A contractor who cleans settling and storage tanks needs a tank sludge dredging robot: a tethered, submersible crawler that loosens settled sludge and pumps it out, so that nobody enters the tank and the tank can stay full. The operator steers from the surface by camera in dark water. The sludge is water-based, with grit, stones and rags, and gives off no explosive gas.

The contractor's own workshop has hand tools, a welder and a lathe, so wearing parts must come off with common spanners and bought parts must be standard.

The robot must run from the contractor's existing surface station over 50 m lines. The station gives oil at 160 bar and 72 L/min in two circuits, one of which it switches and reverses itself, with a drain line. It also gives 24 V DC at 20 A, and wash water at 150 bar and 20 L/min. The discharge is a 4 inch hose with a cam and groove coupling.

| Need | Target or limit |
|---|---|
| Yearly volume | 60 |
| Passes level through the hatch, with the start of its discharge hose | 780 mm wide, 1,850 mm long, 850 mm high |
| Mass on the hoist, with fluids and trapped sludge | 600 kg at most |
| Strip cleaned per pass | 500 mm at least |
| Stones passed | 40 mm |
| Flow of thin sludge | 100 m³/h |
| Discharge pressure at no flow | 2.5 bar |
| Pickup raised off the floor | 200 mm at least |
| Travel | 3 m/min dredging, 15 m/min otherwise |
| Water depth | 20 m, IP68 |
| Tank temperature | 0 to 40 °C |
| On stop or loss of power | all drives stop, nothing drops |
| Works cost | under €30,000 |

**Design reasoning**

**Bringing a wide strip to a small mouth**

I start with the sludge. A plain suction slot 500 mm wide and 40 mm high would take in 100 m³/h at only 1.4 m/s, which will not pick up packed sediment. So I gather first and suck second. A cross auger, 250 mm over its flights, has opposite hands and carries the sludge to the middle. There it leaves through four openings of about 40 x 50 mm, where the same flow runs at 3.5 m/s. A cross of wear plate makes the four openings and keeps larger stones out. The window lies wholly between the flights' inner ends, so only a rubber paddle sweeps the openings and a trapped stone is not sheared against steel.

A bevelled polyurethane lip, 585 mm long, leads the sludge up a 22° ramp into the flights. The hood's low corner is rolled about the auger's axis, so the 10 mm gap to the flights is even and does not narrow onto a stone. Two jets from a cross rail loosen the hard crust.

A 160 cm³ orbital motor gives 260 N m at 120 bar, or 2.1 kN at the flight tips. In line with the auger it would be simplest, but the 165 mm motor outside the bearing housing makes the head 799 mm wide, and the hatch allows 780. I put it above and behind, with a 1:1 chain in a closed case. The chain pull is 260 / 0.049 = 5.3 kN, light work for 16B-1 chain.

**Where the pump can go**

The pump and its motor stand 357 mm high. On the lid, at 560 mm, they would reach 917 mm, over the height limit. They go on the head, which also saves a flexible suction hose. Wholly ahead of the tracks, the pump would push the head 242 mm further forward and make the robot 1,903 mm long. Instead the casing, 275 mm across, reaches back between the tracks, which stand 320 mm apart.

The impeller is semi-open, 195 mm across, with three vanes, and turns at 2,200 r/min. Its tips run at 22.46 m/s, and u²/2g gives 25.7 m of head at no flow, or 25.7 x 0.0981 = 2.52 bar. At 190 mm it would be 2.4 bar, short of the 2.5 needed. A 25 cm³ gear motor drives it with 47 N m, which is 10.8 kW. Impeller and wear plate are hard and replaceable; the casing round them is plain cast iron. The shaft runs in two taper roller bearings above an oil chamber with a double face seal.

**A hull that need not be strong**

Valves and electronics need a closed room with a large hatch. Kept dry at 20 m, the lid would see 0.196 MPa over an opening 460 mm wide: 0.38 x 0.196 x (460/6.35)² = 390 MPa, against a yield of 235. A thicker lid, walls and floor would cost mass and money. I fill the body with 91 L of oil and let a spring-loaded compensator hold it 0.1 to 0.2 bar over the water outside. The plates stay thin, and a leak goes outward. The oil grows by 91 x 0.0007 x 20 = 1.3 L over 20 °C, so a 4 L compensator charged with 2.5 L at 20 °C just covers oil from 0 to 40 °C.

The chain case has no compensator. Its 4.76 mm cover spans about 167 mm: 0.66 x 0.196 x (167/4.76)² = 159 MPa, which S235 bears.

**Standing and pulling on soft ground**

Four wheels, each with a contact patch of 100 x 150 mm, would press with nearly 100 kPa at 600 kg and sink. Two bought rubber tracks, 150 mm wide on a 936 mm wheelbase, press with 21 kPa on average. Each sprocket gets 400 N m from a 50 cm³ motor with a 5:1 gearbox. At the cords' 103 mm radius that is 3.9 kN a side, 7.8 kN in all. The whole robot weighs at most 5.9 kN, so the tracks slip before the motors stall.

The idler bears both strands of its track, so its recoil spring is caged at 7.9 kN. The spring leaves no room for a roller behind the idler; polyethylene slides carry the track there, and three rollers do so further back.

Two 40 mm cylinders lift the head. On the pull side at 120 bar each gives 766 mm² x 12 MPa = 9.2 kN. The shortest lever, with the head at its lowest, is 132 mm, so they give 2.4 kN m. I estimate the head at 160 kg with its sludge; at the auger's 467 mm reach that needs 0.73 kN m.

**Sharing 72 L/min**

The pump motor takes about 59 L/min, so it gets the circuit that the station switches, and its hoses bypass the valve bank. The auger takes 10, and two tracks at 3 m/min take 2.4. That makes 71.4. Four solenoid valves on one aluminium manifold serve lift, auger and tracks. Counterbalance valves hold lift and tracks, and compensators keep track speed steady whatever the load.

The hoses pass the walls through bulkhead unions. The hoses to the head carry slack for the whole lift, and those to pump motor and cylinders are a compact grade with a small bend radius. A wire rope on the tail lug takes the drag of the lines.

**Making sixty a year**

The cost aim decides the construction. Sixty sets will not pay for large patterns or press tools, so body, frames and hood are laser-cut plate, bent and welded. Only casing, impeller and idlers are sand-cast, because their shapes need it. Round parts are turned. Cut edges that a hand meets are milled or tumbled 0.3 mm round before the plates are bent and welded, those of the hood's window above all: left as cut, they would slice the hand that clears it. The model draws them sharp. Motors, bearings, seals, tracks, chain and valves are catalogue parts. The holes for the lift's pivot pins are held in line on a ground bar while their plates are welded.

Tracks, wheels and motors go on the chassis first. The body is then bolted on from below, into bolsters, so no bolt passes its floor. Compensator, valves and board follow, then the complete head on two pivot pins, with shims for the weldments' tolerance. The camera is wired to the board before the lid closes and the oil goes in; it and the discharge hose are mounted last.

For service, the stone guard comes out to the front on two screws. The lip seals of wheels and auger run on replaceable hardened sleeves, and a spanner reaches the track tension nuts through windows in the outer frame.

**Check against the brief**

- Hatch: met, at 694 x 1,661 x 730 mm with the first length of hose.
- Mass: met on estimate. 400 kg dry, 79 kg of oil and 20 kg of sludge make about 500 kg; the first one must be weighed.
- Strip: met, 585 mm. The head sits 28.5 mm to one side, so one track's edge runs 46 mm outside the cleaned strip and passes must overlap.
- 40 mm stones: to be tested. The guard's openings are 40 mm with nothing to spare, and I estimate the pump's narrowest way at 44 mm.
- Flow: to be tested.
- No-flow pressure: to be tested. The sum above gives 2.52 bar in clean water, which leaves under 1% to spare; the test must also show that 47 N m turn the impeller at 100 m³/h.
- Raised pickup: met, about 270 mm under the lip's edge. The rear of the suction box stays lower, at about 76 mm.
- Travel: 15 m/min is met with pump and auger at rest: each track takes 6 L/min, through a 7 L/min valve. 3 m/min while dredging is to be tested: only 0.6 L/min is left over, and lifting the head meanwhile takes more than that.
- Depth: met for the body, whose oil balances the water, and for the case cover by the sum above; sealing to IP68 is to be tested.
- Temperature: met at 0 °C, with 1.2 L left in the compensator. 40 °C is to be tested: there it has 0.2 L of room, good for 3 °C more, and the valves warm the oil. Beyond that the relief valve spills some. This isn't settled: a larger compensator or a smaller charge must be chosen for the warmest oil.
- Stop: met for lift, auger and tracks, whose valves spring to centre while the counterbalance valves hold the head. The pump's run-down is to be tested.
- Volume: not shown. No process needs a tool that sixty a year can't carry, but the hours per robot must be worked out.
- Cost: not costed, which must be done before release. Welded plate, few castings and catalogue drives serve it.
- Workshop: guard, lip, paddle blade and impeller unbolt with hand tools. The lift cylinders are made to order, so standard parts are missed there; a catalogue size must be found.
- Rags: to be tested on guard, auger and impeller, with auger and impeller reversed to shake them loose; the reversed pump does not flush the guard backward.
- Steering: a camera and two lamps are fitted; the view in stirred sludge is to be tested.
- 24 V: met. Four valve coils, lamps and camera take 5 + 0.8 + 0.25 = 6 A of 20.

There is one more weak spot, and it stays open. At full recoil the track spring reaches 8 x 14,800 x 63 / (π x 15³) = 700 MPa, and more on the coil's inside, so I expect it to settle by about 2 mm the first time. That leaves 7.2 kN in the cage, under the two strands' 7.8, so the spring must be ordered preset, 182 mm long when free.

design.py (build123d, millimetres) builds the pieces and their assembly, and ends with product, the parts list, where each made piece names the folder of its shop programs. Its other words: bodies: what moves as one, the first standing still; joins: how the copies of a body hold; joints: a tree, each at 0 in the pose drawn; stops: copies that meet at the end of a range; loops: pins that close a linkage; couples: gears, screws, belts and cables; rolls: how it runs on the floor; springs: their two ends; cables: drawn only; order: each copy with the way it comes from, and how far; show: about six seconds of the product at work; along: threaded on before the wire is fixed; slings: cloth or cord fast to two bodies; digs: goes into the ground; yearly: how many are made in a year; spec: the ratings, loads, sizes and flows of such a product; drives: what moves each axis; tools: tool points with their payload. Part 1 of 5:

FILE: design.py
"""Tank sludge dredging robot: a submersible hydraulic crawler with an auger head and a 4 inch slurry pump.

x runs across, the head points to -y, the tracks stand on z = 0."""

import functools
import math

from build123d import *


# ---------------------------------------------------------------- stock and standards
SHEET, PLATE_5, PLATE_6, PLATE_8, PLATE_10, PLATE_13, PLATE_16, PLATE_19 = 3.42, 4.76, 6.35, 7.94, 9.53, 12.7, 15.88, 19.05
GASKET, GASKET_SET = 2, 1.6  # nitrile sheet, free and squeezed
LEAD_IN = 0.5
EDGE_BREAK = 0.3  # of the plates' cut edges that a hand meets; it is milled or tumbled, and not drawn
SEAL_LEAD, SEAL_LEAD_ANGLE = 2, 30  # the mouth of a bore that an O-ring or a rubber cup is pushed into
SEAL_FLARE = SEAL_LEAD * math.tan(math.radians(SEAL_LEAD_ANGLE))
PITCH = {4: 0.7, 5: 0.8, 6: 1, 8: 1.25, 10: 1.5, 12: 1.75, 16: 2}
CLEAR = {4: 4.5, 5: 5.5, 6: 6.6, 8: 9, 10: 11, 12: 13.5, 16: 17.5}
TAP_DRILL = {5: 4.2, 6: 5, 8: 6.8, 10: 8.5, 12: 10.2, 16: 14}
CAP_HEAD = {4: (7, 3), 5: (8.5, 4), 6: (10, 5), 8: (13, 6), 10: (16, 8), 12: (18, 10)}  # ISO 4762: head, key
SUNK_HEAD = {6: (13.44, 4), 8: (17.92, 5)}  # ISO 10642: head, key
HEX_HEAD = {6: (10, 4), 8: (13, 5.3), 10: (16, 6.4), 12: (18, 7.5), 16: (24, 10)}  # ISO 4017: across flats, height
# ISO 228 pipe threads: diameter, pitch, tap drill, hexagon of the fitting, bore of its hose, way through it
PIPE = {"G1/4": (13.157, 1.337, 11.8, 19, 6, 6), "G1/2": (20.955, 1.814, 19.05, 27, 10, 9), "G3/4": (26.441, 1.814, 24.5, 32, 19, 17)}
HOSE_SIZES = {6: (13, 50), 10: (16, 65), 12: (20, 90), 19: (28, 120)}  # SAE 100R17, 210 bar, by bore: outside, least bend radius
# The lift tightens the loops to the pump motor (DN19) and the cylinders (DN6): these are compact hose of the same outside, EN 857 2SC in the one-third bend grade, least bend radius 80 and 33
TETHER_BORE = {"G1/4": 10, "G1/2": 12}  # the 50 m hoses to the station are a size wider than those on the robot
PORT_THREAD, PORT_DRILL, STUD_L = 15, 19, 12  # depths of a hose port, and the stud that goes into it
HOSE_NUT, FERRULE, ELBOW_R = 18, 30, {"G1/4": 16, "G1/2": 18, "G3/4": 32}
UNION_COLLAR, UNION_NIPPLE, UNION_STEM, UNION_NUT, BONDED_SEAL = 8, 13, 28, 7, 2
SAE_A_SPIGOT, SAE_A_CIRCLE, SAE_A_PILOT = 82.55, 106.4, 6  # SAE J744 A motor flange
PILOT_PLAY = 0.35  # of a spigot in a laser-cut hole
KEYS = {6: (6, 3.5, 2.8), 10: (8, 5, 3.3)}  # DIN 6885 by width: height, depth in shaft, depth in hub
IMPELLER_KEY_L, CHAIN_KEY_L, KEYWAY_CORNER = 25, 40, 0.5
LOCK_WASHER = {8: (8.4, 18, 2), 10: (10.5, 23, 2.5), 12: (13, 29, 3)}  # DIN 6796, pressed flat
WHEEL_BEARING = (25, 47, 12)  # 6005
AUGER_BEARING = (35, 72, 23)  # 22207, self-aligning by 1.5 degrees
PUMP_SHIM = (50, 62, 1)  # DIN 988
SEAT_PRESS, JOURNAL_PRESS, BUSH_PRESS = 0.02, 0.01, 0.04  # an outer ring in N7, an inner ring on k6, an r7 bush in H7
WHEEL_SEAL, AUGER_SEAL = (32, 47, 7), (42, 62, 7)  # DIN 3760; every lip faces the sludge, whose pressure shuts it, and lifts for the grease that purges it
SEAL_SUPPORT = (56, 72, 0.5)  # DIN 988; clamped under each auger bearing's outer ring, it backs the inner seal against the water's pressure
SHAFT_CIRCLIP = (33, 1.6, 1.5)  # DIN 471 35: groove, its width, ring
# grease nipple DIN 71412 A
NIPPLE_D = 6  # thread, major diameter
NIPPLE_DEEP = 5.5  # length of the thread
NIPPLE_AF = 7  # hexagon, across flats
NIPPLE_BODY = 3  # height of the hexagon
NIPPLE_ANGLE = 0  # the head's lean from the thread's axis
NIPPLE_Z = 3  # height at which the head's axis leaves the thread's
NIPPLE_OUT = 0  # along the head's axis to its foot
NIPPLE_HEAD = 6.5  # diameter of the head's bead, which the coupler grips
# taper roller bearing 30206
TAPER_BORE = 30  # bore
TAPER_OD = 62  # outside diameter
TAPER_T = 17.25  # width in all, back to back
TAPER_B = 16  # width of the inner ring
TAPER_CW = 14  # width of the outer ring
TAPER_RI = 1  # inner ring: corner radius at the back, smallest
TAPER_RO = 1.0  # outer ring: corner radius at the back, smallest
TAPER_ROLLER = 7.5  # roller diameter, middle
TAPER_N = 16  # rollers
TAPER_ANGLE = 13.856  # outer raceway from the axis
TAPER_LEAN = 11.927  # roller axis from the shaft's axis
TAPER_APEX = -100.123  # height where the cones meet
TAPER_S = 111.295  # from there to the roller's middle

# ---------------------------------------------------------------- body
BODY_W, BODY_L, BODY_CORNER = 576, 680, 30
BODY_Z, LID_Z = 290, 560
FLOOR_Z = BODY_Z + PLATE_5
RIM_Z = LID_Z - PLATE_6 - GASKET_SET
BODY_PLAN = [(BODY_W / 2, BODY_CORNER - BODY_L / 2), (BODY_W / 2, BODY_L / 2 - BODY_CORNER), (BODY_W / 2 - BODY_CORNER, BODY_L / 2), (BODY_CORNER - BODY_W / 2, BODY_L / 2),
             (-BODY_W / 2, BODY_L / 2 - BODY_CORNER), (-BODY_W / 2, BODY_CORNER - BODY_L / 2), (BODY_CORNER - BODY_W / 2, -BODY_L / 2), (BODY_W / 2 - BODY_CORNER, -BODY_L / 2)]
WALL_BEND = 6
LID_PITCH_X, LID_PITCH_Y, LID_ACROSS, LID_ALONG = 55, 60, 10, 11
LID_HOLES = [((i - (LID_ACROSS - 1) / 2) * LID_PITCH_X, (j - (LID_ALONG - 1) / 2) * LID_PITCH_Y) for j in range(LID_ALONG) for i in range(LID_ACROSS)
             if i in (0, LID_ACROSS - 1) or j in (0, LID_ALONG - 1)]
TIE_EYE = LID_HOLES[-7]  # an eye bolt stands here, to tie the discharge hose to
EYE_HEIGHT, EYE_R, EYE_WIRE, EYE_TURN = 18, 14, 4, 75
LID_TAP = 10.2
HATCH_W, HATCH_L, HATCH_R = 460, 565, 25
# wall openings: x, z
FRONT_UNIONS = {"left lift A": (-140, 447, "G1/4"), "left lift B": (-140, 402, "G1/4"), "right lift A": (140, 447, "G1/4"), "right lift B": (140, 402, "G1/4"),
                "auger A": (-165, 345, "G1/2"), "auger B": (-110, 345, "G1/2"), "water": (5, 512, "G1/4"), "compensator": (80, 345, "G1/2")}
REAR_UNIONS = {"supply": (195, 440, "G1/2"), "return": (-195, 440, "G1/2"), "water inlet": (40, 512, "G1/4")}
FLOOR_UNIONS = {"left track A": (-140, 575, "G1/2"), "right track A": (-102, 625, "G1/2"), "right track B": (102, 625, "G1/2"), "left track B": (140, 575, "G1/2")}  # x, y
# the pump motor's three hoses pass under the body, in two saddles, to a plate at its tail
TAIL_UNIONS = {"drain": (-55, "G1/4"), "pump A": (-8, "G3/4"), "pump B": (48, "G3/4")}  # x
TAIL_Y, TAIL_Z, TAIL_PLATE_H = 665, 255, 65
SADDLE_W, SADDLE_H, SADDLE_T, SADDLE_SCREWS = 166, 44, 20, 146
TOW_EYE, TOW_REACH, TOW_BASE, SHACKLE = 14, 30, 120, (12, 10, 17, 36)  # the shackle's pin, bow, jaw and inside length
# The body holds 91 L of oil, which a spring-loaded compensator keeps 0.1 to 0.2 bar over the pressure outside. Oil is pumped in at the self-sealing coupling in the rear wall
#   until it stands in the lid's boss; the 0.3 bar relief valve is screwed in there, and pumping goes on until it spills, with the compensator full. At 20 C, 1.5 L are then
#   let out again: of its 4 L the compensator holds 2.5, which become 1.2 at 0 C and 3.8 at 40 C. Its sender tells the station the level
COMPENSATOR_D, COMPENSATOR_L, COMPENSATOR_H, COMPENSATOR_FOOT, COMPENSATOR_TAP = 150, 310, 82, (20, 76), 16
COMPENSATOR_HOLES = [(sx * 137, sy * 28) for sx in (-1, 1) for sy in (-1, 1)]
COMPENSATOR_PORT, COMPENSATOR_PORT_DIP, SENDER_OUTLET, SENDER_X = (-30, 88), 20, (72, 40), -78  # y, z from the can's axis
FILLER, OIL_DRAIN, FILLER_D, FILLER_L = (-100, 595), (-100, 313), 34, 16  # in the lid: x, y; in the rear wall: x, z
CAMERA_GLAND, UMBILICAL = (92, 516), (100, 490)
GLANDS = {16: (18, 21, 9, 19)}  # by thread: hexagon, height, thickest cable, locknut
CONNECTOR_STEM, CONNECTOR_COLLAR, CONNECTOR_NOSE, CONNECTOR_PLUG = (25, 12), (32, 8), (28, 16), (35, 56)  # each across and long
TETHER_CROWN, TETHER_END, MAIN_HOSE_L = 650, (345, 420), 100  # the lines to the surface station are drawn this far: z; x, z; length
LAMP_X, LAMP_Z, LAMP_W, LAMP_H, LAMP_D, LAMP_STEM = 168, 503, 96, 50, 48, 20
REAR_LUG_X, REAR_LUG_Z, LIFT_EYE, FRONT_EYE = 228, 515, 26, (-140, 524)  # the front eyes lie ahead of lamps and camera: y, z
CAMERA_X, CAMERA_Y, CAMERA_Z = 184, -12, 619
CAMERA_D, CAMERA_BEZEL, CAMERA_FRONT, CAMERA_BACK, CAMERA_W = 76, 94, 44, 42, 96
SHELF_W, SHELF_L, SHELF_Z, SHELF_Y, SHELF_SCREWS = 74, 52, 551, -28, 46
BRACKET_T, BRACKET_R, TILT_STOP, CAMERA_TILT = 3.04, 23, 16, [-25, 25]

# ---------------------------------------------------------------- lift
CYLINDER_X = 210
CYLINDER_BASE, ROD_EYE, PIVOT = (-222, 483), (-554, 397), (-255, 325)  # y, z
LIFT_RANGE = [-11, 30.5]  # from one end of the cylinders' stroke to the other
CYL_BORE, CYL_ROD, CYL_TUBE, CYL_CLOSED, CYL_STROKE, CYL_FRONT = 40, 25, 54, 260, 110, 215
CYL_PIN, CYL_EYE, CYL_EYE_W, CYL_NECK, CYL_BOTTOM, CYL_PISTON = 20, 48, 19, 24, 44, 33
CYL_PISTON_END = (32, 8)  # across, long: the piston is turned down at both ends, so that each port stays open to the end of the stroke
CYL_BALL = (25, 24)  # the inner ring of the spherical bearing in each eye, which takes up the offset between body and head: across, wide
CYL_PORTS, CYL_PORT_Y, CYL_ROD_END, CYL_ROD_TIP = (48, 183), 36, 39, 21
CYL_LENGTH = math.dist(CYLINDER_BASE, ROD_EYE)
LUG_GAP, LUG_R = 25.6, 24
PIVOT_PIN, PIVOT_R, PIVOT_PLAY, PIN_PLAY, PIN_HEAD, CYL_PIN_THREAD, PIVOT_THREAD = 25, 38, 0.25, 0.1, 5, 16, 21
PIN_RELIEF, PIN_SOCKET = 2.5, (8, 6)
PIVOT_BUSH = (25, 32, 20)
PIVOT_SHIM, PIVOT_SHIMS = (25, 35, 1), 3  # DIN 988, on each side of each arm; they change sides to take up 3 mm between the two weldments
PIVOT_GAP = PIVOT_BUSH[2] + 2 * PIVOT_SHIMS * PIVOT_SHIM[2] + 0.5
ARM_X, ARM_R, ARM_MOTOR_R = 232, 32, 50
CYL_PIN_GRIP = LUG_GAP + 2 * PLATE_13 + 0.2
PIVOT_GRIP = PIVOT_GAP + 2 * PLATE_10 + 0.4
WEB_Z, WEB_L = 446, 110

# ---------------------------------------------------------------- undercarriage
TRACK_X, TRACK_W, TRACK_PITCH, TRACK_LINKS, SPROCKET_TEETH = 235, 150, 72, 35, 9
CORD_R = SPROCKET_TEETH * TRACK_PITCH / math.tau
WHEEL_R, BELT_R, TREAD_R = 93, 111, 126
WHEEL_BASE = (TRACK_LINKS - SPROCKET_TEETH) * TRACK_PITCH / 2
IDLER_Y, AXLE_Z = -290, TREAD_R
SPROCKET_Y = IDLER_Y + WHEEL_BASE
WINDOW_L, WINDOW_W, HORN_H, HORN_W = 42, 26, 18, 12
TOOTH_ROOT, TOOTH_TIP, TOOTH_R = 34, 14, 112
HUB_D, HUB_FLANGE, HUB_SPIGOT, HUB_L, HUB_FLANGE_T, HUB_CIRCLE, HUB_SCREWS = 56, 100, 56, 56, 12, 79, 6
HUB_SEAT = 34  # from the hub's inner end to the sprocket
FRAME_GAP, FRAME_LOW, FRAME_HIGH, FRAME_NOSE, FRAME_TAIL = 88, 52, 190, 56, 80
FRAME_W = FRAME_GAP + 2 * PLATE_8
FRAME_X = TRACK_X - FRAME_W / 2
OUTER_END, TOP_START = 520, 0
ROLLER_YS, ROLLER_D, ROLLER_WAIST, ROLLER_L, ROLLER_TREAD = (150, 300, 450), 100, 60, 84, 14
ROLLER_SINK = 1  # into the track's rubber, under the robot's weight
ROLLER_Z = AXLE_Z - WHEEL_R + ROLLER_D / 2 - ROLLER_SINK
RUNNER_L, RUNNER_T, RUNNER_Y, RUNNER_Z, RUNNER_TOP, RUNNER_GAP, RUNNER_RAMP = 350, 20, -65, 76, 18, 1, (45, 20)
RUNNER_BOLTS, RUNNER_PITCH, RUNNER_CBORE, RUNNER_WASHER = 5, 70, (25, 5), (8.4, 24, 2)
IDLER_L, IDLER_HUB, IDLER_RIM, IDLER_RIM_T, IDLER_WEB = 67, 66, 24, 14, 12
WHEEL_POCKET, WHEEL_BORE, WHEEL_SPACER, SLEEVE_BORE, SLEEVE_L = 20, 41, (25.5, 31), 25.1, 9.8
AXLE_D, AXLE_HOLE, AXLE_TAP, IDLER_TRAVEL, IDLER_FLOAT = 24.98, 25.3, 21, 20, 0.6
AXLE_O_RING, SLEEVE_GROOVE = (24.5, 1.5), (27.4, 2)  # each ring lies in its sleeve, squeezed by a fifth, and meets only the axle's ramps
AXLE_LEAD, AXLE_RAMP, AXLE_WAIST = 2, 20, 23
GREASE_BORE, GREASE_HOLE = 8, 4  # from the outer end of each axle to the room between its bearings
YOKE_GAP, YOKE_H, YOKE_REACH = 71, 60, 126
# The spring is caged on its bolt at 7.9 kN, which is twice the track's rated pull, and gives 14.8 kN at the stop. Two more nuts, at the seat, move the whole cage to take up the track.
SPRING_WIRE, SPRING_D, SPRING_COILS, SPRING_FREE, SPRING_FITTED = 15, 78, 6, 182, 159
ROD_L, TAKE_UP, TENSION_NUT, NUT_INSERT, TENSION_WASHER = 300, 20, (16, 24, 14.8), 4.8, (17, 30, 3)
GUIDE_D, GUIDE_WALL, SPANNER_WINDOW = 44.45, 6.35, (30, 70)
CROSS_YS, CROSS_Z, CROSS_TUBE, CROSS_WALL, VENT = (135, 375), 145, 76.2, 4.76, 10
SKID_W, SKID_L, SKID_FLAT, SKID_Z, SKID_RAMP, SKID_BEND, SKID_STUD_X, SKID_HOLE = 310, 284, 100, 72, 35, 16, 120, 10.5
RISER_X, RISER_TUBE = 120, 50.8
PAD_W, PAD_L, PAD_SCREWS, PAD_HOLE, PAD_WASHER = 70, 136, 96, 14.5, (13, 24, 2.5)
BOLSTER_L, BOLSTER_W = BODY_W - 12, 120
PAD_Z = BODY_Z - PLATE_16 - PLATE_13
RISER_L = PAD_Z - CROSS_Z - CROSS_TUBE / 2
MOTOR_SLOT = 42
MOTOR_RIB_W, MOTOR_RIB_WIDE, MOTOR_RIB_END, MOTOR_RIB_ZS = 50, 470, 680, (56, CROSS_Z + CROSS_TUBE / 2)  # width; y from which it has it, and of its end
TRAVEL_L, TRAVEL_GEAR_L, TRAVEL_BODY, TRAVEL_FLANGE, TRAVEL_SHAFT, TRAVEL_SHAFT_L, TRAVEL_PORTS = 178, 80, 100, 22, 32, 62, (100, 144)

# ---------------------------------------------------------------- head: u along y and v along z from the auger's axis, w along x from its middle
AUGER_X, AUGER_Y, AUGER_Z = 28.5, -690, 155
HOOD_L, HOOD_R, HOOD_BEND, LIP_U, LIP_V = 587, 140, 6, -27, 167
END_LOW_CORNER, HOOD_TOP_CORNER, LIP_CORNER = 45, 40, (28, 10)
RAMP_ANGLE, RAMP_RUN = 22, 12  # the hood's rolled corner runs out at this slope, and the scraper's lip carries it on to the floor
# The stone guard is a cross in the hood's one window, which lies wholly between the flights' inner ends; the pump's narrowest way is 44
STONE, GUARD_W, GUARD_BAR, GUARD_ANGLE, GUARD_PLAY = 40, 110, 10, -21, 0.5
GUARD_PAD, GUARD_SEAT = (24, 26), (20, 60)  # wide, high; deep, high
GUARD_R, GUARD_H = HOOD_R - PLATE_5, 2 * STONE + GUARD_BAR
HOOD_FLANGE = 20
END_BOLTS = [(u, HOOD_R + HOOD_FLANGE / 2) for u in (0, 40, 80)] + [(HOOD_R + HOOD_FLANGE / 2, v) for v in (70, 0, -70)]
TOE = [(-112, 25), (-112, -65), (-45, -HOOD_R)]
CASE = [(158, 305), *TOE, (10, -HOOD_R), (305, 170)]
CASE_DEPTH, CASE_BEND, CASE_RIM, CASE_SCREW_PITCH = 60, 6, 14, 135
CASE_STUD, CASE_DRAIN = 35, (40, 34)  # motor and tensioner stand on weld studs, which leave the case unholed; its drain: up the slope, in from the cover
CASE_W = -HOOD_L / 2 - PLATE_8  # the case's floor
SPROCKET_PITCH = 25.4  # chain pitch
SPROCKET_ROLLER = 15.88  # chain roller diameter
SPROCKET_N = 12  # teeth
SPROCKET_T = 16.2  # tooth width
SPROCKET_PCD = 98.14  # pitch diameter
SPROCKET_OD = 109  # diameter over the tips
SPROCKET_BORE = 32  # bore
SPROCKET_HUB = 69  # hub diameter
SPROCKET_L = 40  # overall length, with a hub on each side
SPROCKET_KEY = 10  # keyway width
SPROCKET_SCREW, SPROCKET_SCREW_Z = 6, 14  # set screws: thread, place from the teeth's middle
CHAIN_LINKS, CHAIN_ANGLE, CHAIN_SLACK = 32, 44, 0.5  # 16B-1
CHAIN_INNER, CHAIN_WIDTH, CHAIN_PLATE = 17.02, 36.1, 21
CHAIN_R = SPROCKET_PITCH / 2 / math.sin(math.pi / SPROCKET_N)
CHAIN_CENTRES = (CHAIN_LINKS - SPROCKET_N) * SPROCKET_PITCH / 2 - CHAIN_SLACK
DRIVE = (CHAIN_CENTRES * math.cos(math.radians(CHAIN_ANGLE)), CHAIN_CENTRES * math.sin(math.radians(CHAIN_ANGLE)))
PINION_SEAT = 320.5
SHOE_W, SHOE_H, SHOE_R, SHOE_BLOCK, SHOE_TRAVEL = 56, 34, 60, (30, 18), 40  # the chain's tensioner
SLIDE_W, SLIDE_BOLTS = 74, [(-18, -77), (18, -77)]
AUGER_MOTOR_D, AUGER_MOTOR_L, AUGER_MOTOR_FLANGE, AUGER_MOTOR_SHAFT_L, AUGER_MOTOR_PORTS, AUGER_PORT_ANGLE = 84, 165, 16, 67, (100, 142), 15
CORE_D, CORE_WALL, CORE_L = 50.8, 6.35, 532
FLIGHT_T, FLIGHT_D, FLIGHT_PITCH, FLIGHT_TURN, FLIGHT_START, FLIGHT_PHASE = PLATE_8, 250, 216, 320, 65, 100
PADDLE_W, PADDLE_R, PADDLE_PHASE, BLADE_R, BLADE_T, BLADE_BOLT_R, BLADE_BOLTS = 46, 64, 85, 118, 10, 50, 22  # steel, then rubber, which gives way to a stone that lies on the guard
STUB_PLUG, STUB_COLLAR, STUB_COLLAR_L, STUB_FLOAT, SLEEVE_PRESS = 35, 47, 4, 1.5, 0.03
STUB_SHOULDER, STUB_SHOULDER_L, STUB_BEVEL = 50, 16, 5  # the flights pass over each stub's shoulder, which is bevelled for a butt weld that the plug backs
CORE_TUBE_L = CORE_L - 2 * STUB_SHOULDER_L
HOUSING_D, HOUSING_FLANGE, HOUSING_CIRCLE, HOUSING_NOSE, HOUSING_MOUTH, HOUSING_LIP, SEAL_GAP, CAP_T = 80, 118, 98, 25, 50, 2, 4.5, 2.28
HOUSING_SHOULDER = HOUSING_LIP + 2 * AUGER_SEAL[2] + SEAL_GAP
HOUSING_SEAT = HOUSING_SHOULDER + SEAL_SUPPORT[2]
HOUSING_L = HOUSING_SEAT + AUGER_BEARING[2]
POST, POST_WALL, POST_ANGLE, POST_EAR, POST_SLOT, POST_SLOT_L, POST_SLOT_R = 50.8, 6.35, 42, 24, 31, 34, 8.5
POST_L = (ROD_EYE[1] - AUGER_Z - HOOD_R) / math.sin(math.radians(POST_ANGLE))
SPACER_D = 32
RAIL, RAIL_WALL, RAIL_L, RAIL_Y, RAIL_Z, JET_ANGLE = 25.4, 4.76, 328, -581, 410, 25
RIB_X, RIB_FOOT, JET_X, INLET_X, RAIL_HOLE = 71, (-660, -598), 130, 100, 8
SOCKET_D, SOCKET_L, JET_NECK, JET_BODY, JET_ORIFICE = 22, 18, (18, 42), (34, 26, 84), 1.2
SCRAPER_L, SCRAPER_T, SCRAPER_EDGE, SCRAPER_SEAT, SCRAPER_BAR, SCRAPER_STUDS, SCRAPER_PITCH, SCRAPER_HOLE = HOOD_L - 2, 8, 1, 24, 65, 5, 130, 9.5
# along the ramp from the studs: to where it leaves the rolled corner, and to the floor, which all steel clears by 12 mm
SCRAPER_BACK = math.sqrt(HOOD_R ** 2 - (HOOD_R - PLATE_5) ** 2) + SCRAPER_SEAT / 2
SCRAPER_REACH = SCRAPER_BACK + (AUGER_Z - HOOD_R * math.cos(math.radians(RAMP_ANGLE))) / math.sin(math.radians(RAMP_ANGLE))

# ---------------------------------------------------------------- pump: about the impeller's axis and the middle of the volute
PUMP_X, PUMP_Y, PUMP_Z = -12, -310, 215
VOLUTE = [((0, 9), 115.5), ((0, -15), 139.5)]  # the scroll's two half circles, inside
VOLUTE_H, VOLUTE_ROUND, CASING_WALL, DRAFT, CAST_FILLET = 36, 20, 10, 2, 3
OUTLET, OUTLET_R, OUTLET_BORE, OUTLET_CIRCLE, OUTLET_LOBE = (42, -145), 48, 94, 134, 10
CASING_TOP, CASING_FOOT, FOOT_D = 95, -50, 226
CASING_LUGS, CASING_LUG_R, CASING_LUG_TOP = [(-93, 112), (86, 122), (-94, -94), (134, -112)], 14, -2
BOSS_D, BOSS_TOP, OIL_BORE, OIL_BORE_L, OIL_ROOM, OIL_FLOOR, BOSS_CIRCLE, SPIGOT_L = 128, 117, 84, 29, 78, 52, 104, 12
OIL_PLUG_ZS = (96, 58)  # filler and drain: the oil stands 8 mm over the seal's upper faces, and the air lies above it, round the barrel's nose
NOSE_D, NOSE_L, NOSE_VENT, NECK_D = 56, 6, 12, 72
WEAR_D, WEAR_FLANGE, WEAR_FLANGE_T, WEAR_T, WEAR_BORE, EYE_D = 199, 210, 5, 16, 28, 106
IMPELLER_D, SHROUD_Z, SHROUD_T, VANE_T, VANES, VANE_GAP, IMPELLER_HUB, IMPELLER_BORE, IMPELLER_L = 195, 17, 11, 11, 3, 0.8, 46, 22, 39
BACK_VANES, BACK_VANE_R, BACK_VANE_W, BACK_VANE_H, BACK_HUB = 6, 90.5, 9, 6, 74  # they take most of the pressure off the shroud and the seal, and throw grit out
IMPELLER_BACK = SHROUD_Z + SHROUD_T + BACK_VANE_H
VANE_PATH = [(38, 0), (63, 52), (95.5, 99)]  # radius, angle
FACE_SEAL, SEAL_GRIP = (28, 43, 8), 0.4  # shaft, seat, height of the seat; what the rubber of cup and bellows is squeezed by
SEAL_Z, SEAL_TOP, SEAL_NOSE = 50, 83, 7  # the lower and the upper seat's face; the turning faces' length
RETAINER_D, RETAINER_BORE, RETAINER_LIP, RETAINER_HOLE, RETAINER_HOLE_Z = 54, 48, 39.5, 10, 11.5
SHAFT_HOLE, SHAFT_TAP, PUMP_COLLAR, PUMP_BEARINGS = 31, 19, 38, (101, 175)
BARREL_D, BARREL_FLANGE, BARREL_FOOT, BARREL_HEAD, BARREL_TOP, KEY_ACCESS = 80, 126, 12, 20, 207, 14
PILOT_O_RING, PILOT_CHAMFER = (82, 2), 2.75  # squeezed by a fifth in the corner of the motor's spigot
PUMP_MOTOR, PUMP_MOTOR_FLANGE, PUMP_MOTOR_SHAFT, PUMP_MOTOR_SHAFT_L, PUMP_SOCKET = (88, 88, 100), 14, 19, 38, 26
PUMP_SHAFT_TOP = PUMP_BEARINGS[1] + TAPER_T
PUMP_CLIP_Z = PUMP_SHAFT_TOP + PUMP_SHIM[2]  # the shim is chosen to leave the bearings 0.05 to 0.1 of end play
ADAPTER_FLANGE, ADAPTER_FLANGE_T, ADAPTER_L, CAMLOCK_D, CAMLOCK_GROOVE, CAMLOCK_GROOVE_Z = 150, 10, 84, 119.5, 109.5, 26  # A-A-59326, 4 inch
COUPLER_D, COUPLER_SOCKET, COUPLER_L, TAIL_D, TAIL_L, COUPLER_GASKET = 138, 50, 64, 102, 72, 6
BOX_FRONT, BOX_REAR, BOX_BACK, BOX_H, PUMP_SEAT_FRONT = 135, 70, 85, 90, (-158, 180)  # the suction box widens to the right, toward the guard
BOX_Y = AUGER_Y + HOOD_R - PUMP_Y
SEAT_Z, PUMP_SEAT_HOLE = CASING_FOOT - PLATE_13, EYE_D + 14
HOSE_WALL = 3
HOSE_Z = CASING_TOP + ADAPTER_L - COUPLER_SOCKET + COUPLER_GASKET + COUPLER_L + 6
TIE_ROW, TIE_W, TIE_T = -3, 6, 1.5
CLAMP_W, CLAMP_T, CLAMP_ZS = 20, 1.2, (10, 40)
# the lay-flat hose above its cuff: x, y, z, width, thickness, twist
HOSE_ROWS = [(28, -436, 548, 114, 100, 0), (14, -368, 600, 124, 74, 0), (-22, -270, 612, 146, 48, 0), (-72, -130, 614, 164, 30, 0), (-116, 20, 618, 166, 24, -14),
             (-138, 150, 634, 166, 24, -44), (-148, 280, 650, 166, 24, -64), (-148, 460, 652, 166, 24, -66), (-124, 662, 645, 166, 24, -54), (-66, 775, 598, 166, 24, -16), (-36, 830, 510, 166, 24, 0)]

# ---------------------------------------------------------------- valves and electrics
MANIFOLD_W, MANIFOLD_H, MANIFOLD_L, MANIFOLD_Y = 88.9, 75, 246, 205
STATION_PITCH, STATION_FIRST, STATIONS = 48, 33, ["lift", "auger", "left track", "right track"]
STATION_YS = [STATION_FIRST + k * STATION_PITCH for k in range(len(STATIONS))]
INLET_Y, GALLERY_X, GALLERY_DEPTH, WORK_DEPTH, SLANT = 218, 16, 53, 22, 15
CETOP_PORTS = {"P": (1.25, -10.4), "T": (1.25, 10.4), "A": (-7.55, 0), "B": (9.95, 0)}  # ISO 4401-03: seen onto the block, A, T, B and P follow clockwise
CETOP_PIN, CETOP_PIN_HOLE = (12.75, -16.25), (4, 5)  # its hole G for the valve's locating pin: diameter, depth
CETOP_SCREWS, CETOP_D = [(-20.25, -15.5), (20.25, -16.25), (20.25, 16.25), (-20.25, 15.5)], 7.5
MANIFOLD_SCREWS = [(s * 35, STATION_FIRST + k * STATION_PITCH) for k in (0.5, 2.5) for s in (-1, 1)]
MANIFOLD_CBORE, MANIFOLD_TAP, CETOP_TAP = 7, 13.5, 10
MANIFOLD_Z = FLOOR_Z + PLATE_19 + MANIFOLD_H
VALVE, VALVE_GRIP, SANDWICH_H, COIL_D, COIL_L, PLUG = (72, 46, 48), 42, 40, 42, 58, 28
BOARD_W, BOARD_L, BOARD_T, BOARD_Y, BOARD_HOLE, BOARD_CORNER = 110, 140, 1.6, 544, 4.3, 3
BOARD_HOLES = [(sx * (BOARD_W / 2 - 7), sy * (BOARD_L / 2 - 7)) for sx in (-1, 1) for sy in (-1, 1)]
STUD_FOOT, STUD_FLANGE, BOARD_STUD, STANDOFF = {6: 7.5, 8: 9, 12: 13}, 1, 20, 30  # ISO 13918 weld studs
BOARD_Z = FLOOR_Z + BOARD_STUD
TERMINAL_PITCH, TERMINAL_INSET = 15, 10
LEFT_TERMINALS = ["leak", "left lamp", "lift a", "auger a", "left track a", "right track a", "level"]
RIGHT_TERMINALS = ["pressure", "right lamp", "lift b", "auger b", "left track b", "right track b"]
TERMINALS = {**{name: (TERMINAL_INSET - BOARD_W / 2, (k - 3) * TERMINAL_PITCH) for k, name in enumerate(LEFT_TERMINALS)},
             **{name: (BOARD_W / 2 - TERMINAL_INSET, (k - 3) * TERMINAL_PITCH) for k, name in enumerate(RIGHT_TERMINALS)},
             "camera": (0, TERMINAL_INSET - BOARD_L / 2), "umbilical": (0, BOARD_L / 2 - TERMINAL_INSET)}
SENDER_GLAND_Y = BOARD_Y + TERMINALS["level"][1]
COVER_T, COVER_SKIRT, COVER_MARGIN = 1.52, 16, 6
LEAK_PROBE, PROBE_HEAD = (-92, 470), 15

# ---------------------------------------------------------------- drawing aids
UP, DOWN = (Align.CENTER, Align.CENTER, Align.MIN), (Align.CENTER, Align.CENTER, Align.MAX)
X, Y, Z = Vector(1, 0, 0), Vector(0, 1, 0), Vector(0, 0, 1)


def polar(r, angle):
    return r * math.cos(math.radians(angle)), r * math.sin(math.radians(angle))


def ring_of(d, count, start=45):
    return [polar(d / 2, start + 360 * k / count) for k in range(count)]


def outline(*corners):
    """A face inside corners (x, y), or (x, y, radius) where they are rounded."""
    with BuildSketch() as shape:
        with BuildLine():
            Polyline(*[c[:2] for c in corners], close=True)
        make_face()
        for c in corners:
            if len(c) > 2 and c[2]:
                fillet(shape.vertices().sort_by_distance(c[:2])[0], c[2])
    face = shape.face()
    return face if face.normal_at().Z > 0 else -face


def wrapped(*circles):
    """The face that a band encloses, laid anticlockwise round circles (x, y, radius); a negative radius makes a hollow, none a corner."""
    centres, radii = [Vector(*c[:2]) for c in circles], [c[2] if len(c) > 2 else 0 for c in circles]
    runs = []
    for a, b, ra, rb in zip(centres, centres[1:] + centres[:1], radii, radii[1:] + radii[:1]):
        way = (b - a).normalized().rotate(Axis.Z, math.degrees(math.asin((ra - rb) / (b - a).length)))
        runs.append((a + way.cross(Z) * ra, b + way.cross(Z) * rb, way))
    edges = []
    for (start, end, way), (following, _, _) in zip(runs, runs[1:] + runs[:1]):
        edges.append(Edge.make_line(start, end))
        if (following - end).length > 1e-6:
            edges.append(Edge.make_tangent_arc(end, way, following))
    return Face(Wire(edges))


def shifted(points, by, closed=True):
    """The corners of a line that runs `by` to the left of the one through points."""
    points = [Vector(*p[:2]) for p in points]
    lefts = [Z.cross((b - a).normalized()) for a, b in zip(points, points[1:] + points[:1])]
    pairs = zip(lefts[-1:] + lefts[:-1], lefts) if closed else zip(lefts[:1] + lefts[:-1], lefts[:-1] + lefts[-2:-1])
    return [tuple(p + (m + n) * (by / (1 + m.dot(n))))[:2] for p, (m, n) in zip(points, pairs)]


def bent(points, thickness, radius):
    """The section of a bent plate that lies to the left of the line through points (x, y), or (x, y, radius) where a bend has its own."""
    radii, points = [p[2] if len(p) > 2 else radius for p in points], [p[:2] for p in points]
    turns = [0] + [(Vector(*b) - Vector(*a)).cross(Vector(*c) - Vector(*b)).Z for a, b, c in zip(points, points[1:], points[2:])] + [0]
    near = [(*p, turn and r + thickness * (turn > 0)) for p, r, turn in zip(points, radii, turns)]
    far = [(*p, turn and r + thickness * (turn < 0)) for p, r, turn in zip(shifted(points, thickness, False), radii, turns)]
    return outline(*near, *far[::-1])


def plate(face, thickness, *holes):
    """A flat piece: face, less each (diameter, centres)."""
    with BuildPart() as piece:
        with BuildSketch():
            add(face)
            for d, centres in holes:
                with Locations(*centres):
                    Circle(d / 2, mode=Mode.SUBTRACT)
        extrude(amount=thickness)
    return piece.part


def rectangle(w, h, r=0):
    return outline((-w / 2, -h / 2, r), (w / 2, -h / 2, r), (w / 2, h / 2, r), (-w / 2, h / 2, r))


def turned(*section):
    """A body of revolution about z from its half section: (radius, z), or (radius, z, chamfer)."""
    points = []
    for before, here, after in zip(section[-1:] + section[:-1], section, section[1:] + section[:1]):
        p = Vector(*here[:2])
        points += [p + (Vector(*q[:2]) - p).normalized() * here[2] for q in (before, after)] if len(here) > 2 else [p]
    with BuildPart() as piece:
        with BuildSketch(Plane.XZ):
            with BuildLine():
                Polyline(*points, close=True)
            make_face()
        revolve(axis=Axis.Z)
    return piece.part


def ring(bore, outside, length, edge=0):
    corner = (edge,) if edge else ()
    return turned((bore / 2, 0, *corner), (outside / 2, 0, *corner), (outside / 2, length, *corner), (bore / 2, length, *corner))


def hexagon(flats, height, z=0):
    with BuildPart() as piece:
        with BuildSketch(Plane.XY.offset(z)):
            RegularPolygon(flats / 2, 6, major_radius=False)
        extrude(amount=height)
    return piece.part


def bore(d, depth):
    """What a drill with a 140 degree point takes out below z = 0."""
    return turned((0, 0), (d / 2, 0), (d / 2, -depth), (0, -depth - d / 2 * math.tan(math.radians(20))))


def tap_drill_depth(m, depth):
    return depth + 1.6 * PITCH[m]


def tapped(m, depth):
    """A blind metric thread below z = 0, with its core hole."""
    with BuildPart() as hole:
        Cylinder(m / 2, depth, align=DOWN)
        add(bore(TAP_DRILL[m], tap_drill_depth(m, depth)))
    return hole.part


def sunk_hole(m, thickness):
    """A clearance hole below z = 0, countersunk for a flush head."""
    head, r = SUNK_HEAD[m][0] / 2, CLEAR[m] / 2
    return turned((0, 0), (head, 0), (r, r - head), (r, -thickness), (0, -thickness))


def seal_lead(d):
    """The flared mouth of a sealing bore below z = 0."""
    return turned((0, 0), (d / 2 + SEAL_FLARE, 0), (d / 2, -SEAL_LEAD), (0, -SEAL_LEAD))


def hose_port(size):
    with BuildPart() as hole:
        Cylinder(PIPE[size][0] / 2, PORT_THREAD, align=DOWN)
        add(bore(PIPE[size][2], PORT_DRILL))
    return hole.part


def keyseat(width, length, shaft_d, z):
    """The pocket for a parallel key on the +x side of a shaft along z."""
    with BuildPart() as pocket:
        with BuildSketch(Plane((shaft_d / 2 - KEYS[width][1], 0, z), x_dir=Z, z_dir=X)):
            SlotOverall(length, width)
        extrude(amount=KEYS[width][0])
    return pocket.part


def keyway(width, bore_d, start, end):
    """The groove for a parallel key on the +x side of a bore along z."""
    top = bore_d / 2 + KEYS[width][2]
    return Solid.make_box(top, width, end - start, Plane((0, -width / 2, start)))


def box_tube(size, wall, start, end):
    with BuildPart() as tube:
        with BuildSketch(Plane.XY.offset(start)):
            RectangleRounded(size, size, 1.5 * wall)
            RectangleRounded(size - 2 * wall, size - 2 * wall, 0.5 * wall, mode=Mode.SUBTRACT)
        extrude(amount=end - start)
    return tube.part


def facing(origin, z_dir, x_dir=None):
    return Location(Plane(origin, x_dir, z_dir) if x_dir is not None else Plane(origin, z_dir=z_dir))


# ================================================================ body
BODY_OUTLINE = [(*p, WALL_BEND + PLATE_5) for p in BODY_PLAN]
BODY_SCREWS = [(s * RISER_X, y + e * PAD_SCREWS / 2) for y in CROSS_YS for s in (-1, 1) for e in (-1, 1)]
SADDLE_HOLES = [(s * SADDLE_SCREWS / 2, (SADDLE_T - BOLSTER_W) / 2) for s in (-1, 1)]  # in a bolster


def union_hole(size):
    return math.ceil(2 * PIPE[size][0] + 0.5) / 2


def make_body_floor():
    return plate(outline(*BODY_OUTLINE), PLATE_5, (union_hole("G1/2"), [(x, y - BODY_L / 2) for x, y, _ in FLOOR_UNIONS.values()]), (16.5, [(SENDER_X, SENDER_GLAND_Y - BODY_L / 2)]))


def make_bolster():  # carries the side walls' load to the pads; it is tapped before it is welded on, and the floor shuts its holes
    return plate(rectangle(BOLSTER_L, BOLSTER_W, 6), PLATE_16, (12, [(x, y - CROSS_YS[0]) for x, y in BODY_SCREWS[:4]]), (6, SADDLE_HOLES))


def make_hose_saddle():  # about the middle of its top edge
    with BuildPart() as saddle:
        with BuildSketch():
            add(outline((-SADDLE_W / 2, 0), (-SADDLE_W / 2, -SADDLE_H, 3), (SADDLE_W / 2, -SADDLE_H, 3), (SADDLE_W / 2, 0)))
            for x, size in TAIL_UNIONS.values():
                SlotCenterPoint((x, 0), (x, TAIL_Z + PLATE_16 - BODY_Z), HOSE_SIZES[PIPE[size][4]][0] + 1, mode=Mode.SUBTRACT)
        extrude(amount=SADDLE_T)
        with Locations(*[facing((x, 0, SADDLE_T / 2), Y) for x, _ in SADDLE_HOLES]):
            Cylinder(CLEAR[6] / 2, SADDLE_H, align=DOWN, mode=Mode.SUBTRACT)
    return saddle.part


def make_tail_plate():
    face = outline((-SADDLE_W / 2, 0), (-SADDLE_W / 2, -TAIL_PLATE_H, 12), (SADDLE_W / 2, -TAIL_PLATE_H, 12), (SADDLE_W / 2, 0))
    return plate(face, PLATE_5, *[(union_hole(size), [(x, TAIL_Z - BODY_Z)]) for x, size in TAIL_UNIONS.values()])


def make_tow_lug():  # in line with the floor, for the tether's rope
    return plate(wrapped((-TOW_BASE / 2, 0), (TOW_BASE / 2, 0), (0, TOW_REACH, 20)), PLATE_13, (TOW_EYE, [(0, TOW_REACH)]))


def socket(size, d, length):
    return turned((PIPE[size][0] / 2, 0), (d / 2, 0, LEAD_IN), (d / 2, length, LEAD_IN), (PIPE[size][0] / 2, length))


def make_filler_boss():
    return socket("G1/2", FILLER_D, FILLER_L)


def body_wall(holes):
    """Half of the body's wall, open toward +y, with holes (x, z, diameter)."""
    with BuildPart() as wall:
        with BuildSketch():
            add(bent([(-BODY_W / 2, 0), *BODY_PLAN[5:], BODY_PLAN[0], (BODY_W / 2, 0)], PLATE_5, WALL_BEND))
        extrude(amount=RIM_Z - FLOOR_Z)
        with BuildSketch(Plane.XZ.offset(BODY_L / 2)):
            for x, z, d in holes:
                with Locations((x, z - FLOOR_Z)):
                    Circle(d / 2)
        extrude(amount=-PLATE_5, mode=Mode.SUBTRACT)
    return wall.part


def make_front_wall():
    return body_wall([(x, z, union_hole(size)) for x, z, size in FRONT_UNIONS.values()] + [(*CAMERA_GLAND, 16.5)] + [(s * LAMP_X, LAMP_Z, LAMP_STEM + 0.5) for s in (-1, 1)])


def make_rear_wall():
    return body_wall([(-x, z, union_hole(size)) for x, z, size in REAR_UNIONS.values()] + [(-UMBILICAL[0], UMBILICAL[1], CONNECTOR_STEM[0] + 0.5), (-OIL_DRAIN[0], OIL_DRAIN[1], union_hole("G1/2"))])


def make_lid_flange():
    with BuildPart() as flange:
        with BuildSketch():
            add(outline(*[(*p, WALL_BEND) for p in shifted(BODY_PLAN, PLATE_5)]))
            RectangleRounded(HATCH_W, HATCH_L, HATCH_R, mode=Mode.SUBTRACT)
        extrude(amount=PLATE_16)
        with Locations(*[(x, y, PLATE_16) for x, y in LID_HOLES]):
            add(tapped(8, LID_TAP), mode=Mode.SUBTRACT)  # blind, so that no water follows the threads
    return flange.part


def make_lid_gasket():
    return plate(outline(*BODY_OUTLINE) - rectangle(HATCH_W, HATCH_L, HATCH_R), GASKET, (CLEAR[8], LID_HOLES))


def make_lid():
    return plate(outline(*BODY_OUTLINE), PLATE_6, (CLEAR[8], LID_HOLES), (union_hole("G1/2"), [(FILLER[0], FILLER[1] - BODY_L / 2)]))


def wall_point(z, about):
    """A point of the front wall, seen from the pin at `about`."""
    return -about[0], z - about[1]


def make_outer_lug():
    """Carries the cylinder's base, and is the front lifting eye."""
    eye = (FRONT_EYE[0] - CYLINDER_BASE[0], FRONT_EYE[1] - CYLINDER_BASE[1])
    face = wrapped((0, 0, LUG_R), wall_point(425, CYLINDER_BASE), wall_point(548, CYLINDER_BASE), (*eye, 27))
    return plate(face, PLATE_13, (CYL_PIN, [(0, 0)]), (LIFT_EYE, [eye]))


def make_inner_lug():
    return plate(wrapped((0, 0, LUG_R), wall_point(395, CYLINDER_BASE), wall_point(460, CYLINDER_BASE)), PLATE_13, (CYL_PIN, [(0, 0)]))


def make_lug_web():
    return plate(rectangle(LUG_GAP, WEB_L), PLATE_6)


def make_cheek():
    return plate(wrapped((0, 0, PIVOT_R), wall_point(BODY_Z + 5, PIVOT), wall_point(440, PIVOT)), PLATE_10, (PIVOT_PIN, [(0, 0)]))


def make_pivot_lug():
    return plate(wrapped((0, 0, ARM_R - 4), wall_point(BODY_Z + 5, PIVOT), wall_point(365, PIVOT)), PLATE_10, (PIVOT_PIN, [(0, 0)]))


def make_rear_lug():
    return plate(wrapped((0, -55), (32, 0, 28), (0, 33)), PLATE_13, (LIFT_EYE, [(32, 0)]))


SHELF_HOLES = [(s * SHELF_SCREWS / 2, 0) for s in (-1, 1)]


def make_camera_shelf():
    front = -SHELF_Y - SHELF_L
    return plate(outline((-SHELF_W / 2, -SHELF_Y), (-SHELF_W / 2, front, 6), (SHELF_W / 2, front, 6), (SHELF_W / 2, -SHELF_Y)), PLATE_10, (6, SHELF_HOLES))


def make_camera_bracket():
    t, high, reach = BRACKET_T, CAMERA_Z - SHELF_Z, CAMERA_Y - SHELF_Y
    half = CAMERA_W / 2 + t
    with BuildPart() as bracket:
        with BuildSketch(Plane.XZ):
            add(bent([(-half, 2 * high), (-half, 0), (half, 0), (half, 2 * high)], t, 4))
        extrude(amount=reach + 2 * BRACKET_R, both=True)
        with BuildSketch(Plane.YZ):
            add(wrapped((-20, -1), (20, -1), (20, 20), (reach, high, BRACKET_R), (-20, 20)))
            with Locations((reach, high)):
                Circle(CLEAR[8] / 2, mode=Mode.SUBTRACT)
                SlotArc(Edge.make_circle(TILT_STOP, start_angle=270 - CAMERA_TILT[1], end_angle=270 - CAMERA_TILT[0]), CLEAR[5], mode=Mode.SUBTRACT)
        extrude(amount=half + 1, both=True, mode=Mode.INTERSECT)
        with Locations(*SHELF_HOLES):
            Cylinder(CLEAR[6] / 2, t, align=UP, mode=Mode.SUBTRACT)
    return bracket.part


FOOT_HOLES = [(x, 0) for x, _ in MANIFOLD_SCREWS[:2]]


def make_manifold_foot():
    with BuildPart() as foot:
        add(plate(rectangle(MANIFOLD_W + 30, 30, 4), PLATE_19))
        with Locations(*[(x, y, PLATE_19) for x, y in FOOT_HOLES]):
            add(tapped(6, MANIFOLD_TAP), mode=Mode.SUBTRACT)  # blind: the drill stops 3 mm over the body's floor
    return foot.part

def manifold_holes():
    """Every hole of the valve manifold: mouth, direction, drill, depth, and its thread (diameter, pitch, depth) if it has one."""
    port = lambda at, way, size: (at, way, PIPE[size][2], PORT_DRILL, (*PIPE[size][:2], PORT_THREAD))
    half, lean, holes = MANIFOLD_W / 2, math.radians(SLANT), []
    for s in (-1, 1):  # return gallery at -x, pressure gallery at +x
        for y, way in ((0, 1), (MANIFOLD_L, -1)):
            holes.append(((s * GALLERY_X, y, -GALLERY_DEPTH), (0, way, 0), PIPE["G1/2"][2], MANIFOLD_L / 2 + 1, (*PIPE["G1/2"][:2], PORT_THREAD + 2)))
        holes.append(port((s * half, INLET_Y, -GALLERY_DEPTH), (-s, 0, 0), "G1/2"))
        holes.append(((s * half, INLET_Y, -GALLERY_DEPTH), (-s, 0, 0), 11, half - GALLERY_X, None))
        for y in STATION_YS:
            (wx, _), (gx, gy) = CETOP_PORTS["B" if s > 0 else "A"], CETOP_PORTS["P" if s > 0 else "T"]
            holes += [port((s * half, y, -WORK_DEPTH), (-s, 0, 0), "G1/2"), ((s * half, y, -WORK_DEPTH), (-s, 0, 0), 8, half - abs(wx) + 1, None),
                      ((wx, y, 0), (0, 0, -1), CETOP_D, WORK_DEPTH, None), ((gx, y + gy, 0), (s * math.sin(lean), 0, -math.cos(lean)), CETOP_D, GALLERY_DEPTH + 2, None)]
    holes += [port((GALLERY_X, INLET_Y, 0), (0, 0, -1), "G1/4"), ((GALLERY_X, INLET_Y, 0), (0, 0, -1), CETOP_D, GALLERY_DEPTH - 5, None)]  # for the pressure sensor
    holes += [((CETOP_PIN[0], y + CETOP_PIN[1], 0), (0, 0, -1), *CETOP_PIN_HOLE, None) for y in STATION_YS]
    holes += [((x, y + dy, 0), (0, 0, -1), TAP_DRILL[5], tap_drill_depth(5, CETOP_TAP), (5, PITCH[5], CETOP_TAP)) for y in STATION_YS for x, dy in CETOP_SCREWS]
    return holes


def make_manifold():
    cuts = []
    for at, way, d, depth, thread in manifold_holes():
        mouth = facing(Vector(at) - Vector(way), -Vector(way))
        cuts += [mouth * bore(d, depth + 1)] + ([mouth * Cylinder(thread[0] / 2, thread[2] + 1, align=DOWN)] if thread else [])
    with BuildPart() as block:
        Box(MANIFOLD_W, MANIFOLD_L, MANIFOLD_H, align=(Align.CENTER, Align.MIN, Align.MAX))
        with Locations(*MANIFOLD_SCREWS):
            CounterBoreHole(CLEAR[6] / 2, 5.5, MANIFOLD_CBORE)
        add(cuts, mode=Mode.SUBTRACT)
    return block.part


def make_driver_board():
    return plate(rectangle(BOARD_W, BOARD_L, BOARD_CORNER), BOARD_T, (BOARD_HOLE, BOARD_HOLES))


def make_board_cover():  # keeps hoses and leads off the board
    half, low = BOARD_W / 2 + COVER_MARGIN, COVER_T - COVER_SKIRT
    with BuildPart() as cover:
        with BuildSketch(Plane.XZ):
            add(bent([(half, low), (half, COVER_T), (-half, COVER_T), (-half, low)], COVER_T, 2))
        extrude(amount=BOARD_L / 2 + COVER_MARGIN, both=True)
        with Locations(*BOARD_HOLES):
            Cylinder(CLEAR[4] / 2, COVER_T, align=UP, mode=Mode.SUBTRACT)
    return cover.part


# ================================================================ undercarriage: side plates about the idler's axis
ROLLER_HOLES = [(y - IDLER_Y, ROLLER_Z - AXLE_Z) for y in ROLLER_YS]
RUNNER_HOLES = [((k - (RUNNER_BOLTS - 1) / 2) * RUNNER_PITCH, 0) for k in range(RUNNER_BOLTS)]
RUNNER_TAPS = [(RUNNER_Y + u - IDLER_Y, RUNNER_Z - AXLE_Z) for u, _ in RUNNER_HOLES]
MOTOR_HOLES = ring_of(SAE_A_CIRCLE, 4)
CAGE_L = PLATE_16 + SPRING_FITTED + PLATE_13  # along the tension bolt from its head: to the preload nut, and to the seat
SEAT_FRONT = CAGE_L + NUT_INSERT + TAKE_UP + 2 * TENSION_NUT[2] + TENSION_WASHER[2]
GUIDE_L = SPRING_FITTED - IDLER_TRAVEL


def frame_plate(tail, *holes):
    low, high = FRAME_LOW - AXLE_Z, FRAME_HIGH - AXLE_Z
    with BuildPart() as side:
        add(plate(wrapped((-10, 0, FRAME_NOSE), (WHEEL_BASE / 4, low + 30, 30), *tail, (WHEEL_BASE / 4, high - 30, 30)), PLATE_8, (AXLE_HOLE, ROLLER_HOLES), (8, RUNNER_TAPS), *holes))
        with BuildSketch():
            SlotCenterToCenter(2 * IDLER_TRAVEL + 4, AXLE_HOLE)
        extrude(amount=PLATE_8, mode=Mode.SUBTRACT)
    return side.part


def make_inner_frame_plate():
    low, high, neck = FRAME_LOW - AXLE_Z, FRAME_HIGH - AXLE_Z, OUTER_END - IDLER_Y
    with BuildPart() as side:
        add(frame_plate([(neck, low), (WHEEL_BASE, 0, FRAME_TAIL), (neck, high)], (SAE_A_SPIGOT + PILOT_PLAY, [(WHEEL_BASE, 0)]),
                        (CLEAR[12], [(WHEEL_BASE + u, v) for u, v in MOTOR_HOLES]), (VENT, [(y - IDLER_Y, CROSS_Z - AXLE_Z) for y in CROSS_YS])))
        with Locations((WHEEL_BASE + FRAME_TAIL, 0)):
            Box(2 * FRAME_TAIL, MOTOR_SLOT, PLATE_8, align=UP, mode=Mode.SUBTRACT)  # the motor's shaft slides in from the rear
    return side.part


def make_outer_frame_plate():
    end = OUTER_END - IDLER_Y - 15
    with BuildPart() as side:
        add(frame_plate([(end, FRAME_LOW - AXLE_Z + 15, 15), (end, FRAME_HIGH - AXLE_Z - 15, 15)]))
        with BuildSketch():
            with Locations(*[(YOKE_REACH + SEAT_FRONT + PLATE_13 / 2 + e * (PLATE_13 + SPANNER_WINDOW[0] + 8) / 2, 0) for e in (-1, 1)]):
                RectangleRounded(*SPANNER_WINDOW, 8)  # a spanner reaches each tension nut here
        extrude(amount=PLATE_8, mode=Mode.SUBTRACT)
    return side.part


def track_slide_corners():
    half, low, (run, rise) = RUNNER_L / 2, AXLE_Z - WHEEL_R + RUNNER_GAP - RUNNER_Z, RUNNER_RAMP
    end = [(half, RUNNER_TOP, 6), (half, low + rise, 6), (half - run, low, 60)]
    return end + [(-u, v, r) for u, v, r in end[::-1]]


def make_track_slide():  # about its middle bolt
    with BuildPart() as slide:
        with BuildSketch():
            add(outline(*track_slide_corners()))
        extrude(amount=RUNNER_T)
        with Locations(*[(u, v, RUNNER_T) for u, v in RUNNER_HOLES]):
            CounterBoreHole(CLEAR[8] / 2, RUNNER_CBORE[0] / 2, RUNNER_CBORE[1])
    return slide.part


SKID_HOLES = [(s * SKID_STUD_X, y - sum(CROSS_YS) / 2) for y in CROSS_YS for s in (-1, 1)]
SKID_RISE = CROSS_Z - CROSS_TUBE / 2 - PLATE_6 - SKID_Z


def make_skid_plate():  # a trough that carries the compensator, and leads a blow from below into the cross tubes
    half = [(SKID_FLAT / 2, 0), (SKID_FLAT / 2 + SKID_RISE / math.tan(math.radians(SKID_RAMP)), SKID_RISE), (SKID_L / 2, SKID_RISE)]
    with BuildPart() as skid:
        with BuildSketch(Plane.YZ):
            add(bent([(-y, z) for y, z in half[::-1]] + half, PLATE_6, SKID_BEND))
        extrude(amount=SKID_W / 2, both=True)
        with Locations(*[(x, y, SKID_RISE) for x, y in SKID_HOLES]):
            Cylinder(SKID_HOLE / 2, PLATE_6, align=UP, mode=Mode.SUBTRACT)
        with Locations(*[facing((x, y, 0), -Z) for x, y in COMPENSATOR_HOLES]):
            add(sunk_hole(6, PLATE_6), mode=Mode.SUBTRACT)
    return skid.part


def make_frame_top():
    return plate(rectangle(FRAME_GAP, OUTER_END - 20 - TOP_START), PLATE_6)


def make_motor_rib():  # one above and one below each travel motor: they make a channel of the inner plate's tail, back from the rear cross tube
    start, narrow = CROSS_YS[1] - CROSS_TUBE / 2, MOTOR_RIB_W / 2
    return plate(outline((0, start), (narrow, start), (narrow, start + CROSS_TUBE, 30), (MOTOR_RIB_W, MOTOR_RIB_WIDE, 30), (MOTOR_RIB_W, SPROCKET_Y, 20), (narrow / 2, MOTOR_RIB_END), (0, MOTOR_RIB_END)), PLATE_6)


def make_spring_seat():
    return plate(rectangle(FRAME_GAP, YOKE_H + 20), PLATE_13, (CLEAR[16], [(0, 0)]))


def make_cross_tube():
    return box_tube(CROSS_TUBE, CROSS_WALL, -FRAME_X, FRAME_X)


def make_riser():
    return box_tube(RISER_TUBE, CROSS_WALL, 0, RISER_L)


PAD_HOLES = [(0, e * PAD_SCREWS / 2) for e in (-1, 1)]


def make_body_pad():
    return plate(rectangle(PAD_W, PAD_L, 10), PLATE_13, (PAD_HOLE, [*PAD_HOLES, (0, 0)]))


def make_yoke_leg():
    return plate(wrapped((0, 0, YOKE_H / 2), (YOKE_REACH, -YOKE_H / 2), (YOKE_REACH, YOKE_H / 2)), PLATE_8, (AXLE_HOLE, [(0, 0)]))


def make_yoke_back():
    return plate(rectangle(YOKE_GAP + 2 * PLATE_8, SPRING_D), PLATE_16, (CLEAR[16], [(0, 0)]))


def make_spring_collar():
    return plate(Circle(SPRING_D / 2).face(), PLATE_13, (CLEAR[16], [(0, 0)]))


def make_recoil_spring():
    return ring(SPRING_D - 2 * SPRING_WIRE, SPRING_D, SPRING_FITTED)


def make_spring_guide():  # centres the spring, and is the idler's recoil stop
    return ring(GUIDE_D - 2 * GUIDE_WALL, GUIDE_D, GUIDE_L)


def wheel_bore(length):
    """The half section of a wheel's bore, from the top down: a seat for seal and bearing at each end."""
    seat, end, step = (WHEEL_BEARING[1] - SEAT_PRESS) / 2, length / 2, length / 2 - WHEEL_POCKET
    return [(seat, end, 1), (seat, step), (WHEEL_BORE / 2, step), (WHEEL_BORE / 2, -step), (seat, -step), (seat, -end, 1)]


def make_roller():
    r, end, tread = ROLLER_D / 2, ROLLER_L / 2, ROLLER_L / 2 - ROLLER_TREAD
    return turned(*wheel_bore(ROLLER_L), (r, -end, 2), (r, -tread), (ROLLER_WAIST / 2, -tread), (ROLLER_WAIST / 2, tread), (r, tread), (r, end, 2))


def idler_casting(stock=0):
    """The idler's solid body, with `stock` on its tread and hub faces."""
    slope = math.tan(math.radians(DRAFT + 2))
    hub, end, rim, web, inside = IDLER_HUB / 2, IDLER_L / 2 + stock, IDLER_RIM / 2, IDLER_WEB / 2, WHEEL_R - IDLER_RIM_T
    tread = WHEEL_R + stock
    half = [(hub - stock * slope, end), (hub + (IDLER_L / 2 - web) * slope, web, 6), (inside - 3, web, 4), (inside, rim), (tread, rim)]
    crown = [(tread + rim * slope, 0)] if stock else []
    with BuildPart() as body:
        with BuildSketch(Plane.XZ):
            add(outline((0, end), *half, *crown, *[(r, -z, *rest) for r, z, *rest in half[::-1]], (0, -end)))
        revolve(axis=Axis.Z)
    return body.part


def make_idler():
    (seat, end, lead), *steps, _ = wheel_bore(IDLER_L)
    with BuildPart() as idler:
        add(idler_casting())
        add(turned((0, end), (seat + lead, end), (seat, end - lead), *steps, (seat, lead - end), (seat + lead, -end), (0, -end)), mode=Mode.SUBTRACT)
    return idler.part


def sleeve_middle(wheel):
    return wheel / 2 - WHEEL_POCKET + WHEEL_BEARING[2] + SLEEVE_L / 2


AXLE_SLOPE = math.tan(math.radians(AXLE_RAMP))
